**Kick-off: 3 inch camlock dust cap**

Our tanker and process-plant customers leave hoses and tank outlets standing idle with the male adapter open. They need a cap that keeps dirt out and drips in. We will make a closed female cap for 3 inch cam-and-groove adapters, 5,000 a year.

**It must fit**
- A-A-59326 adapters: 91.5 mm outside. The cam groove has an 81.3 mm root diameter and an 11.3 mm arc radius, centred 22 mm from the nose. The groove figures are nominal; we have no gauge adapter yet.
- The stock gasket that customers already carry: 94.5 × 76.2 × 6.35 mm.
- The customer's tether chain, which ends in a hook of 5 mm wire.

**Use**
- The adapters are rated at 8.6 bar of liquid, so the cap must hold that without yielding or leaking. No gas. Lines are vented before opening.
- No tools. Each lever closes and opens with at most 150 N, and gives a gloved finger a 25 mm hold for opening.
- Levers must be locked against knocks. A locked lever pulled with 150 N may open 10° at most. The lock takes 3 to 30 N to remove, from its first movement.
- Water, diesel and oils inside; caustic wash and salt air outside; -20 to +80 °C.

**Limits**
- Capped outlets sit in a guard box. Closed, with everything folded against the cap, it may be 175 mm wide and stand 105 mm high from its mouth.
- Mass at most 1.3 kg, since it is held up in one hand.
- Works cost at most €40.

**Who makes it**
We are a valve and fittings firm with sand and investment foundries, forging presses, turning and milling cells, welding, and a finishing shop. Rubber, springs, wire goods, fasteners and plastics come from our usual suppliers.

The designer's answer:

## What 8.6 bar does to the cap

Taking the pressure over the adapter's full 91.5 mm, the thrust is 0.86 × π/4 × 91.5² = 5.65 kN. It tries to push the cap off, and only the cams in the adapter's groove resist it. The gasket's squeeze adds to the cams' load, by a force still to be measured. The other loads are the hand's: 150 N pressing a lever home, and 150 N pulling at its tip, locked or not.

The gasket is a flat ring, so I squeeze it endwise between the adapter's nose and a seat in the cap. It then also acts as the spring that keeps the levers shut.

## How many levers, and how they are locked and pulled

| Choice | Option | Result |
|---|---|---|
| Levers | **Two, opposite** | 2.83 kN of thrust each; one for each hand |
| | Four | Half the load each, but two more levers, pins and locks to pay for, and two rounds of closing |
| Lock | **Spring clip across the lever's ears** | One bent wire; comes right out |
| | Spring plunger in the lever | Locks by itself, but needs a bore, plunger and spring in each lever, in dirt and wash water |
| Finger hold | **Loose ring in a small eye** | 31.2 mm inside, and folds flat |
| | Hole in the handle | 25 mm plus two 4 mm walls is 33 mm deep. Starting where the handle's inner face stands, 59 mm from the axis, it makes the cap 184 mm wide; the limit is 175 |

## Getting a cam into the groove, and past centre

Each lever turns between two ears on a pin 52 mm from the axis and 23.5 mm above the mouth. Its cam is a lobe of 8 mm radius, centred 3 mm off the pin, which works through a window in the wall.

- **Open.** After 100° of swing a flat on the hub faces the bore. The two flats stand 92.4 mm apart, so the 91.5 mm adapter passes.
- **Closed.** The lobe reaches 4.1 mm inside the adapter's outside and bears on the groove's flank at 46°. Its load is 2.83 / sin 46° = 3.9 kN.
- **Past centre.** I set the seat 50.5 mm from the mouth. The gasket is then squeezed by 0.8 mm with the levers home, and by about 0.92 mm at the highest lift, some 17° earlier. That difference of 0.12 mm keeps the levers shut.

The pins stand almost on the radius of the groove's centre. This keeps the ears close in, but a lobe on the flank there can hold the adapter and hardly draw it in. The shoulder of the groove has to do the drawing, so the result depends on a groove that we know only nominally.

The body gives both stops. The lever's neck meets the head of the window when closed, and its back meets the sill when open.

## The pin needs cold-drawn bar

The pin runs at 7.95 mm through a 12 mm lever in a 13 mm gap. Taking each ear's reaction 1.3 mm in from its face, the bending stress is 1,965 N × 4.8 mm / 49.3 mm³ = 191 MPa. Annealed 304 yields at about 230 MPa, which leaves a factor of 1.2. Stress falls with the cube of diameter, so a 6 mm pin would yield at about half the rated pressure. Pressure parts usually get 1.5, so the pins are of cold-drawn 304 with at least 450 MPa yield: 450 / 191 = 2.4. The gasket's squeeze comes on top; the pins keep 1.5 as long as it adds less than 3.2 kN over the two levers.

## A cup that stays under 1.3 kg

The end wall is 4.5 mm thick. As a simply supported plate of 48 mm radius it sees 1.24 × 0.86 × (48/4.5)² = 121 MPa, against about 205 MPa for cast 316.

The wall has a raised band at each end and a waist between, 2.4 mm thick outside the bore. Carrying the bands' 104.5 mm diameter right through would add about 0.2 kg and bring the cap to some 1.34 kg.

The windows end 8 mm short of the gasket groove, on the mouth side, so they need no seals. The groove is 96 mm across behind a 92.2 mm bore, and its lip keeps the 94.5 mm gasket in when the cap is off.

## What €40 decides

Cutting the body from round bar would start with a blank 133 mm across, to take in the corners of the ears, and 73 mm high: 8.1 kg of 316 for a cap of little over 1 kg. A turned cup with welded ears saves metal but adds cutting, jigging, welding and dressing. At 5,000 a year an investment casting pays for its die and leaves only the working faces to cut.

Aluminium would be lighter, but caustic wash attacks it. I use 316 where the liquid stands and the cheaper 304 for levers and pins.

| Piece | No. | Material | Process | What the process asks |
|---|---|---|---|---|
| Body | 1 | Stainless 316 | Investment cast and blasted; socket turned in one chucking; ears drilled and reamed in line; deburred, passivated | Windows, ear slots and lug hole all open along the die's draw; floor recessed 1.5 mm so only the seat is faced |
| Cam arm | 2 | Stainless 304 | Investment cast; hole reamed and lobe milled in one set-up; tumbled, polished, passivated | Flat sides, cored eye, stock on the lobe |
| Pivot pin | 2 | Stainless 304 | Turned from cold-drawn bar of at least 450 MPa yield, one end knurled | One shank size; the knurl alone raises the grip |
| Gasket | 1 | Nitrile, 60 Shore A | Moulded | Plain section, flash at an edge |
| Pull ring | 2 | Stainless spring steel 301 | Coiled from wire | Pitch just over the wire size |
| Safety clip | 2 | Stainless spring steel 301 | Bent from wire | One plane; loop overbent |

The ears are heavy lumps beside a thinner mouth, so they freeze late. I plan risers on the upper pair as poured and heavy gates into the lower pair. The lower pair is the harder to feed, so the first castings should be sectioned through the lower pivots and the groove.

Nitrile suits diesel, oil and water, and serves from about -40 to +100 °C. EPDM swells in oil, and fluorocarbon rubber costs more for heat resistance that we don't need. The gasket is bought in its stock size, the rings and clips to our drawings.

## Locking wire under a lever

The clip's straight leg, 1.5 mm wire, runs through 2.5 mm holes in both ears, below a shoulder on the lever's hub. The lever meets it after 3°, or after 6.6° once a pull has pressed the leg to the bottom of its holes. Both are well short of the highest lift.

A 150 N pull at the eye, 57.5 mm above the pin, puts about 1.0 kN on the leg 8.4 mm out. Over two sections of 1.77 mm² that is 290 MPa in shear. The hub keeps square edges there, so it bears next to the ears and bends the wire little.

## Putting it together

1. Fold the gasket, push it up the bore and let it spring into its groove.
2. Wind a ring into the eye of each lever.
3. Grease each lever's hole and lobe, set it between its ears and drive the pin in, smooth end first, until it is flush.
4. Lock the cap on a gauge adapter and release it.
5. Close the levers and push in the clips.

## Check against the brief

| Target | Verdict |
|---|---|
| Adapter and gasket fit | Met on nominal sizes: 0.7 mm play in the bore, 0.9 mm between open cams. An adapter hard against one side of the bore clears that cam by only 0.1 mm, less the pin's play, so the tolerances there must be added up before release. Squeeze to be proved on a gauge adapter, which we have yet to get |
| 8.6 bar, no yield, no leak | To be tested. In bending, the end wall has the least margin, 205 / 121 = 1.7; the cold-drawn pin has 2.4 before the gasket's squeeze. Missed where the lobe bears on a small spot in the groove: by Hertz, 3.9 kN gives some 1,700 MPa there on a steel adapter, so it will dent. The lobes must be hollowed to the adapter's round, which spreads the load over their 12 mm width but still leaves some 650 MPa. How deep that dents, and what it takes from the gasket's 0.8 mm squeeze, must be worked out before release |
| 150 N per lever | Missed on very dry metal. I estimate 106 to 130 N to close at a friction of 0.3, but over 150 N from 0.35 to 0.4; opening about 70 to 85 N at 0.3. Grease brings closing to about 60 N, so pins and lobes are greased at assembly with a PTFE-thickened PFPE grease, which stands caustic wash and diesel, and a card packed with each cap tells the user to renew it; how often is to be tested. The 12 mm of spare height could take a longer lever |
| Locked lever, 10° | 6.6° by geometry; the wire's own bending is to be tested |
| Lock pull, 3 to 30 N | Missed at the start: about 8 N for the whole pull, but about 2 N to leave the first detent. The clip's loop must be overbent further, by an amount to be worked out against the wire's yield and the 30 N; the start must reach 3 N even with the levers' grease on the wire |
| No tools | Met: clips and rings are pulled by hand. The clip's loop is only 6.5 mm wide inside, so it must be pinched; to be tried in gloves |
| 25 mm finger hold | Met: 31.2 mm inside the ring, of which the lever's tip takes up to 5 mm |
| 5 mm chain hook | Met, 7 mm hole in a lug on the closed end |
| 175 mm wide, 105 mm high | Met, about 154 mm over the rings and 93 mm over the levers |
| 1.3 kg | About 1.14 kg by estimate; to be weighed |
| Liquids, wash, salt air, -20 to +80 °C | Served by 316, 304 and nitrile; the 304 pieces and the 301 wire may stain or pit in salt air; to be tested, and changed to 316 if they pit |
| €40 | Not costed. Near-net castings, 304 outside the liquid and plain wire parts serve it, but every piece and the assembly must be priced before release |

## Still open

The model that follows doesn't have these changes yet:

- Clips: firmer first detent. Holds up release.
- Lobes: hollowed to the adapter's round. Holds up release.

The levers also hold up release until their closing force has been measured dry, greased and after caustic washing. If it passes 150 N, they must be made longer.

design.py (build123d, millimetres) builds the pieces and their assembly, and ends with product, the parts list, where each made piece names the folder of its shop programs. Its other words: bodies: what moves as one, the first standing still; joins: how the copies of a body hold; joints: a tree, each at 0 in the pose drawn; after: joints that move first; holds_by: the pair that keeps a setting, or hand, or load; lifted: off the floor for this move; flexible: thin and springy; stops: copies that meet at the end of a range; order: each copy with the way it comes from, and how far; show: about six seconds of the product at work; comes_out: pulls right out; slack: loose by nature, but captive; along: threaded on before the wire is fixed; bends: pressed aside as the other moves; yearly: how many are made in a year; spec: the ratings, loads, sizes and flows of such a product.

FILE: design.py
"""Camlock dust cap, Type DC, 3 inch, in stainless steel."""
from math import cos, pi, radians, sin, tan

from build123d import *


# Socket and gasket for a 3 inch A-A-59326 adapter
BORE_D, LEAD_IN = 92.2, 1.5
SEAT_Z = 50.5  # so deep that the adapter's groove ends up just short of the pivots
GROOVE_D, GROOVE_W = 96, 7.14
GASKET_OD, GASKET_ID, GASKET_T = 94.5, 76.2, 6.35
SQUEEZE = 0.8  # of the gasket, with the arms closed
# The mating 3 inch adapter, and its cam groove, estimated: root diameter, radius, distance from the nose
ADAPTER_D, ADAPTER_ROOT_D, ADAPTER_R, ADAPTER_NOSE = 91.5, 81.3, 11.3, 22

# Body, standing on its mouth
BAND_R, WAIST_R = 52.25, 48.5
MOUTH_BAND_Z, END_BAND_Z, STEP = 7, 43, 6
RIM_Z, CROWN_Z = 54.5, 58
MOUTH_ROUND, RIM_ROUND, STEP_ROUND, ROOT_ROUND = 1.5, 3, 4, 1
END_WALL, FLOOR_R, RECESS = 4.5, 36, 1.5  # recessed floor inside the seat
RIB_W, RIB_ROUND = 8, 2
LUG_T, LUG_TOP, LUG_ROUND = 5.5, 73, 2.5
LUG_R, LUG_HOLE = 7.5, 7  # outline of the lug and its chain hole
EAR_Y, EAR_TIP, EAR_Z, EAR_H = 19, 64, 24, 43
EAR_SLOPE, EAR_TIP_R, EAR_ROUND = 46, 12, 2
EAR_GAP = 13
SILL_Z, LAND = 12.3, 1.2  # foot of the cam window, and the face at its head on which the arm closes
PIN_X, PIN_Z, PIN_HOLE, HOLE_CHAMFER = 52, 23.5, 8, 0.2
CLIP_X, CLIP_Z, CLIP_HOLE = 60.3, 22.5, 2.5

# Pivot pin
PIN_L, PIN_CHAMFER = 2 * EAR_Y, 0.6  # a flat ram drives it flush with the ears
PIN_D, KNURL_D, KNURL_L = PIN_HOLE - 0.05, PIN_HOLE + 0.04, 10  # running shank, and the least size over its knurl's crests

# Safety clip
CLIP_WIRE, LOOP_R, LOOP_Y = 1.5, 4, 22
LEG_Y, DIP_Y, TAIL_Y, WAVE, WAVE_R = 25, 23.5, 29, 1.4, 3.5  # straight leg and wave behind the ears
LEG_X = CLIP_X + (CLIP_HOLE - CLIP_WIRE) / 2  # the spring draws the leg to the outer side of its holes

# Cam arm, closed, measured from its pivot with x outward
ARM_T = EAR_GAP - 1
ARM_ROUND = 1.2
SWING, LOCK_PLAY = 100, 3  # degrees from closed to the sill, and to the clip; a pull adds about 4, as the clip's leg sinks in its holes
BACK_X, BACK, BACK_SLOPE, BACK_R = 16.2, 7.3, 28, 28  # the back: upright, then sloping BACK from the pivot
HANDLE = [((BACK_X, 49), 15), ((22.4, 66.5), 5.2), ((13.5, 70.5), 5.2), ((7, 60.5), 15)]  # corners and their radii
NECK, NECK_SLOPE, NECK_R = (5.3, 17), 40, 5
EYE_X, EYE_Z, EYE_W, EYE_H = 13.1, 57.5, 8.6, 8  # three turns of the ring pass at any lean
EYE_TOP_R, EYE_FOOT_R = 2.5, 4
LOBE_R, FLANK = 8, 46  # lobe, and the angle at which it bears in the adapter's groove
HUB_R, HEEL_R, THROAT_R = 11.5, 5, 5  # the hub keeps square edges, so that it bears on the clip next to the ears
SHOULDER_X, SHOULDER_R = 10.2, 0.8  # shoulder that the clip catches

# Pull ring
RING_D, RING_WIRE, RING_PITCH, RING_TURNS = 36, 2.4, 2.5, 2.75
RING_R = (RING_D - RING_WIRE) / 2
RING_AT, RING_LEAN = (12, 0, 56.2), 12  # its inner wire hangs in the eye, and it leans on the arm's back


def polar(r, angle):
    return Vector(r * cos(radians(angle)), r * sin(radians(angle)))


# The lobe draws the adapter in by the shoulder of its groove, and closes on the flank, 0.1 past its highest lift.
GROOVE_AT = Vector(ADAPTER_ROOT_D / 2 + ADAPTER_R - PIN_X, SEAT_Z - GASKET_T + SQUEEZE - ADAPTER_NOSE - PIN_Z)
LOBE_AT = GROOVE_AT + polar(ADAPTER_R - LOBE_R, 180 - FLANK)
# Open, a flat tangent to the lobe faces the bore and lets the adapter pass.
LOW_WAY = SWING - 180
LOW_SIDE = LOBE_R + LOBE_AT.dot(polar(1, LOW_WAY))
# The shoulder comes down on the clip's leg after LOCK_PLAY.
SHOULDER_Z = Vector(LEG_X - PIN_X, CLIP_Z - PIN_Z).dot(polar(1, 90 - LOCK_PLAY)) + CLIP_WIRE / 2
# How far the neck's flank lies from the pivot.
NECK_SIDE = Vector(NECK).dot(polar(1, 90 + NECK_SLOPE))


def round_corners(sketch, corners):
    """Rounds the corners of a sketch, each given as (point, radius)."""
    for point, radius in corners:
        fillet(sketch.vertices().sort_by_distance(Vector(point))[0], radius)


def meet(a, angle_a, b, angle_b):
    """The corner of two flats that lie a and b from the origin and face those angles."""
    return (polar(b, angle_a + 90) - polar(a, angle_b + 90)) / sin(radians(angle_b - angle_a))


def make_shell():
    """The cast outside of the body, with ears, ribs, lug and windows."""
    apex = EAR_TIP + EAR_TIP_R * (1 / sin(radians(EAR_SLOPE)) - 1)
    root, low, high = apex - EAR_H / 2 / tan(radians(EAR_SLOPE)), EAR_Z - EAR_H / 2, EAR_Z + EAR_H / 2
    steps = [(BAND_R, MOUTH_BAND_Z), (WAIST_R, MOUTH_BAND_Z + STEP), (WAIST_R, END_BAND_Z - STEP), (BAND_R, END_BAND_Z)]
    sill, head, out = (BACK, -BACK_SLOPE - SWING), (NECK_SIDE, 90 + NECK_SLOPE), (apex - PIN_X, 0)
    window = [Vector(PIN_X, PIN_Z) + p for p in (
        meet(PIN_Z - SILL_Z, -90, *sill), meet(*sill, *out), meet(*out, *head), meet(*head, BAND_R - LAND - PIN_X, 0))]
    with BuildPart() as lug:
        with BuildSketch(Plane.YZ):
            with Locations((0, LUG_TOP - LUG_R)):
                SlotCenterPoint((0, -LUG_R), (0, 0), 2 * LUG_R)
        extrude(amount=LUG_T / 2, both=True)
        fillet(lug.faces().filter_by(Axis.X).edges(), LUG_ROUND)
    with BuildPart() as shell:
        with BuildSketch(Plane.XZ) as ears:
            Polygon((root, low), (apex, EAR_Z), (root, high), (-root, high), (-apex, EAR_Z), (-root, low), align=None)
            round_corners(ears, [((x, EAR_Z), EAR_TIP_R) for x in (apex, -apex)])
        extrude(amount=EAR_Y, both=True)
        fillet([e for e in shell.faces().filter_by(Axis.Y).edges() if abs(e.center().X) > root], EAR_ROUND)
        with BuildSketch(Plane.XZ) as wall:
            with BuildLine():
                Polyline((0, CROWN_Z), (0, 0), (BAND_R, 0), *steps, (BAND_R, RIM_Z))
                TangentArc((0, CROWN_Z), (BAND_R, RIM_Z), tangent=(1, 0))
            make_face()
            round_corners(wall, [((BAND_R, 0), MOUTH_ROUND), ((BAND_R, RIM_Z), RIM_ROUND), *[(p, STEP_ROUND) for p in steps]])
        revolve()
        fillet(shell.edges(Select.NEW), ROOT_ROUND)
        with BuildSketch(Plane.XY.offset(low)) as ribs:
            Circle(BAND_R)
            Rectangle(RIB_W, 3 * BAND_R, mode=Mode.INTERSECT)
            fillet(ribs.vertices(), RIB_ROUND)
            Circle(WAIST_R)
            round_corners(ribs, [((i * RIB_W / 2, j * WAIST_R), ROOT_ROUND) for i in (1, -1) for j in (1, -1)])
        extrude(amount=EAR_H)
        add(lug.part)
        fillet(shell.edges(Select.NEW), ROOT_ROUND)
        with BuildSketch(Plane.YZ):  # chain hole
            with Locations((0, LUG_TOP - LUG_R)):
                Circle(LUG_HOLE / 2)
        extrude(amount=LUG_T, both=True, mode=Mode.SUBTRACT)
        with BuildSketch(Plane.XY.offset(PIN_Z)):  # slots between the ears
            Rectangle(3 * EAR_TIP, EAR_GAP)
            Circle(BAND_R, mode=Mode.SUBTRACT)
        extrude(amount=RIM_Z, mode=Mode.SUBTRACT)
        with BuildSketch(Plane.XZ):  # cam windows: the arm's back opens onto the sloping sill, its neck closes on the head
            Polygon((0, SILL_Z), *window, (0, window[-1].Y), align=None)
            mirror(about=Plane.YZ)
        extrude(amount=EAR_GAP / 2, both=True, mode=Mode.SUBTRACT)
    return shell.part


def make_socket(wall):
    """The room inside the body: the wall's (r, z) from the mouth to the seat, then the cast floor."""
    seat, top = wall[-1][1], CROWN_Z - END_WALL
    corner = (FLOOR_R - RECESS, SEAT_Z + RECESS)
    with BuildPart() as socket:
        with BuildSketch(Plane.XZ) as section:
            with BuildLine():
                Polyline((0, top), (0, wall[0][1]), *wall, (FLOOR_R + SEAT_Z - seat, seat), corner)
                TangentArc((0, top), corner, tangent=(1, 0))
            make_face()
            round_corners(section, [(corner, STEP_ROUND)])
        revolve()
    return socket.part


def make_body():
    bore, groove, lip = BORE_D / 2, GROOVE_D / 2, SEAT_Z - GROOVE_W
    shell = make_shell()
    socket = make_socket([(bore + LEAD_IN, 0), (bore, LEAD_IN), (bore, lip), (groove, lip), (groove, SEAT_Z)])
    with BuildPart() as body:
        add(shell)
        add(socket, mode=Mode.SUBTRACT)
        with Locations(Plane.XZ.offset(EAR_Y), Plane.XZ.rotated((0, 0, 180)).offset(EAR_Y)):
            with Locations((PIN_X, PIN_Z), (-PIN_X, PIN_Z)):
                CounterSinkHole(PIN_HOLE / 2, PIN_HOLE / 2 + HOLE_CHAMFER, EAR_Y, 90)
            with Locations((CLIP_X, CLIP_Z), (-CLIP_X, CLIP_Z)):
                CounterSinkHole(CLIP_HOLE / 2, CLIP_HOLE / 2 + HOLE_CHAMFER, EAR_Y, 90)
    return body.part


def arm_outline():
    """The arm from the side: flat, heel, shoulder, back, handle, neck and lobe."""
    back = (BACK, -BACK_SLOPE)
    corners = [(meet(LOW_SIDE, LOW_WAY, LOW_SIDE, 0), HEEL_R), ((LOW_SIDE, SHOULDER_Z), SHOULDER_R), ((SHOULDER_X, SHOULDER_Z), SHOULDER_R),
               (meet(SHOULDER_X, 0, *back), 2 * SHOULDER_R), (meet(*back, BACK_X, 0), BACK_R), *HANDLE, (NECK, NECK_R)]
    throat = meet(NECK_SIDE, 90 + NECK_SLOPE, LOBE_AT.Y + LOBE_R - 0.5, 90)
    with BuildSketch() as side:
        Polygon(LOBE_AT + polar(LOBE_R, LOW_WAY), *[p for p, _ in corners], throat, align=None)
        with Locations(LOBE_AT):
            Circle(LOBE_R)
        round_corners(side, [*corners, (throat, THROAT_R)])
    return side.sketch


def make_arm():
    outline = arm_outline()
    with BuildPart() as arm:
        with BuildSketch(Plane.XZ):
            add(outline)
            Circle(HUB_R, mode=Mode.SUBTRACT)
        extrude(amount=ARM_T / 2, both=True)
        fillet([e for e in arm.faces().filter_by(Axis.Y).edges() if Vector(e.center().X, e.center().Z).length > HUB_R + 0.1], ARM_ROUND)
        with BuildSketch(Plane.XZ):
            add(outline)
            Circle(HUB_R, mode=Mode.INTERSECT)
        extrude(amount=ARM_T / 2, both=True)
        with BuildSketch(Plane.XZ) as holes:
            with Locations((EYE_X, EYE_Z)):
                Rectangle(EYE_W, EYE_H)
            fillet(holes.vertices().group_by(Axis.Y)[0], EYE_FOOT_R)
            fillet(holes.vertices().group_by(Axis.Y)[-1], EYE_TOP_R)
            Circle(PIN_HOLE / 2)
        extrude(amount=ARM_T, both=True, mode=Mode.SUBTRACT)
    return arm.part


def make_pin():
    with BuildPart() as pin:
        Cylinder(PIN_D / 2, PIN_L)
        with Locations((0, 0, (KNURL_L - PIN_L) / 2)):  # the knurl is drawn plain
            Cylinder(KNURL_D / 2, KNURL_L)
        ends = pin.edges().filter_by(GeomType.CIRCLE).sort_by(Axis.Z)
        chamfer([ends[0], ends[-1]], PIN_CHAMFER)
    return pin.part


def make_gasket():
    with BuildPart() as gasket:
        with BuildSketch():
            Circle(GASKET_OD / 2)
            Circle(GASKET_ID / 2, mode=Mode.SUBTRACT)
        extrude(amount=GASKET_T)
    return gasket.part


def make_ring():
    height = RING_PITCH * RING_TURNS
    with BuildPart() as ring:
        with BuildLine() as coil:
            Helix(RING_PITCH, height, RING_R, center=(0, 0, -height / 2))
        with BuildSketch(Plane(coil.line @ 0, z_dir=coil.line % 0)):
            Circle(RING_WIRE / 2)
        sweep(is_frenet=True)
    return ring.part


def clip_path():
    """From the tip of the straight leg round the loop to the tail; the wave dips on both sides of the back ear."""
    crest, loop = EAR_TIP + CLIP_WIRE / 2 - LEG_X, 2 * LOOP_R
    with BuildLine() as path:
        Line((0, LEG_Y), (0, -LOOP_Y))
        CenterArc((LOOP_R, -LOOP_Y), LOOP_R, 180, 180)
        FilletPolyline((loop, -LOOP_Y), (loop, LOOP_R - LOOP_Y), (crest - WAVE, 0), (crest, EAR_GAP / 2 - 1),
                       (crest, EAR_Y - 1), (crest - WAVE, DIP_Y), (loop, TAIL_Y), radius=WAVE_R)
    return path.wire()


def make_clip():
    path = clip_path()
    with BuildPart() as clip:
        with BuildSketch(Plane(path @ 0, z_dir=path % 0)):
            Circle(CLIP_WIRE / 2)
        sweep(path=path)
    return clip.part


RIGHT_ARM = Location((PIN_X, 0, PIN_Z), (0, LOCK_PLAY, 0))
LEFT_ARM = Rot(0, 0, 180) * RIGHT_ARM
IN_EYE = Pos(RING_AT) * Rot(0, -RING_LEAN, 0) * Pos(RING_PITCH / 2, 0, -RING_R) * Rot(0, 90, 180 * (3 - RING_TURNS) + 180)

if __name__ == "__main__":
    arm, pin, ring, clip = make_arm(), make_pin(), make_ring(), make_clip()
    assembly = Compound(children=[
        Location() * make_body(),  # Body-1
        Location((0, 0, SEAT_Z - GASKET_T)) * make_gasket(),  # Gasket-1
        LEFT_ARM * arm,  # Cam arm-1
        RIGHT_ARM * arm,  # Cam arm-2
        *[Location((x, 0, PIN_Z), (90, 0, 0)) * pin for x in (-PIN_X, PIN_X)],  # Pivot pin
        LEFT_ARM * IN_EYE * ring,  # Pull ring-1
        RIGHT_ARM * IN_EYE * ring,  # Pull ring-2
        Location((-LEG_X, 0, CLIP_Z), (0, 180, 0)) * clip,  # Safety clip-1
        Location((LEG_X, 0, CLIP_Z)) * clip,  # Safety clip-2
    ])

SIDES = [("left", 1, -1, LEFT_ARM), ("right", 2, 1, RIGHT_ARM)]  # name, copy, outward way, place of the arm
CLOSED, OPEN, CLIP_PULL = -LOCK_PLAY, SWING - LOCK_PLAY, LEG_Y + EAR_Y + 6
THUMB_AT = (20.5, 0, 63)  # on the back of the arm's tip
BAR, HAND = 8.6, 150  # rated pressure, and a hand's force in newtons
LOBE_LOAD = round(BAR / 10 * pi / 4 * ADAPTER_D ** 2 / 2 / sin(radians(FLANK)))  # each lobe's share of the adapter's thrust
LOBE_BEARS = (LOBE_AT + polar(LOBE_R, 180 - FLANK)).rotate(Axis.X, 90)


def both(**joints):
    return {f"{side} {joint}": value for side, *_ in SIDES for joint, value in joints.items()}


product = {
    "name": "Camlock dust cap, Type DC, 3 inch",
    "yearly": 5000,
    "pieces": {
        "Body": {"folder": "body", "material": "stainless steel 316", "finish": "blasted stainless steel"},  # CF8M, annealed and blasted as cast
        "Cam arm": {"folder": "cam_arm", "material": "stainless steel 304", "finish": "polished stainless steel"},  # CF8
        "Pivot pin": {"folder": "pivot_pin", "material": "stainless steel 304", "finish": "stainless steel"},  # cold-drawn bar, yield at least 450 MPa
        "Gasket": {"folder": "gasket", "material": "rubber NBR", "finish": "black rubber"},
        "Pull ring": {"folder": "pull_ring", "material": "stainless spring steel 301", "finish": "stainless steel"},
        "Safety clip": {"folder": "safety_clip", "material": "stainless spring steel 301", "finish": "stainless steel",
                        "flexible": True},
    },
    "bodies": {
        "cap": ["Body-1", "Gasket-1", "Pivot pin-1", "Pivot pin-2"],
        **{f"{side} {body}": [f"{piece}-{n}"] for side, n, *_ in SIDES
           for body, piece in (("arm", "Cam arm"), ("ring", "Pull ring"), ("clip", "Safety clip"))},
    },
    "joins": [[f"Pivot pin-{n}", "Body-1", "press"] for n in (1, 2)],
    "joints": [joint for side, n, way, place in SIDES for joint in (
        {"name": f"{side} clip", "type": "slide", "on": "cap", "moves": f"{side} clip", "at": [way * LEG_X, 0, CLIP_Z], "axis": [0, -1, 0],
         "range": [0, CLIP_PULL], "comes_out": True, "holds_by": [f"Safety clip-{n}", "Body-1"]},
        {"name": f"{side} arm", "type": "hinge", "on": "cap", "moves": f"{side} arm", "at": [way * PIN_X, 0, PIN_Z], "axis": [0, way, 0],
         "range": [CLOSED, OPEN], "after": {f"{side} clip": CLIP_PULL}, "holds_by": [f"Cam arm-{n}", f"Safety clip-{n}"], "lifted": True},
        # The ring lies loose in the eye: it also turns in its own plane, and swings into line with a finger's pull
        {"name": f"{side} ring", "type": "hinge", "on": f"{side} arm", "moves": f"{side} ring", "at": list((place * Pos(RING_AT)).position),
         "axis": [0, -way, 0], "slack": True})],
    "stops": [{"joint": f"{side} arm", "at": end, "between": [f"Cam arm-{n}", "Body-1"]} for side, n, *_ in SIDES for end in (CLOSED, OPEN)],
    "bends": [[f"Safety clip-{n}", "Body-1"] for n in (1, 2)],
    "order": [
        {"put": ["Body-1"]},
        {"put": ["Gasket-1"], "from": [0, 0, -1], "travel": SEAT_Z + 5},  # folded up the bore, it springs into its groove
        *[step for side, n, way, *_ in SIDES for step in (
            # The ring's end is sprung open and wound through the eye
            {"group": f"{side} lever", "steps": [{"put": [f"Pull ring-{n}"]}, {"put": [f"Cam arm-{n}"], "along": f"Pull ring-{n}"}]},
            {"put": [f"@{side} lever"], "from": [way, 0, 0], "travel": 30},
            {"put": [f"Pivot pin-{n}"], "from": [0, 1, 0], "travel": PIN_L + 10})],
        {"put": ["Safety clip-1", "Safety clip-2"], "from": [0, -1, 0], "travel": CLIP_PULL},
    ],
    "show": [
        {"move": both(clip=CLIP_PULL), "seconds": 1},
        {"move": both(ring=30), "seconds": 0.5},
        {"move": both(arm=80, ring=0), "seconds": 1.6},
        {"move": both(arm=CLOSED), "seconds": 1.6},
        {"move": both(clip=0), "seconds": 1},
        {"move": both(arm=0), "seconds": 0.3},
    ],
    "spec": {"loads": [
        {"in": "Body-1", "bar": BAR},
        # The adapter's thrust on each lobe, the hand that presses each arm home, and the pull at its eye against the clip
        *[{"on": f"Cam arm-{n}", "newtons": newtons, "way": [way * push.X, 0, push.Y], "at": list((place * Pos(at)).position)}
          for _, n, way, place in SIDES for newtons, push, at in (
              (LOBE_LOAD, polar(1, -FLANK), LOBE_BEARS), (HAND, Vector(-1, 0), THUMB_AT), (HAND, Vector(1, 0), (EYE_X + EYE_W / 2, 0, EYE_Z)))],
        # The finger that pulls each ring in its plane
        *[{"on": f"Pull ring-{n}", "newtons": HAND, "way": list(polar(1, -90 + way * (RING_LEAN - LOCK_PLAY)).rotate(Axis.X, 90)),
           "at": list((place * IN_EYE * Pos(polar(RING_R, 180 * RING_TURNS))).position)} for _, n, way, place in SIDES]]},
}
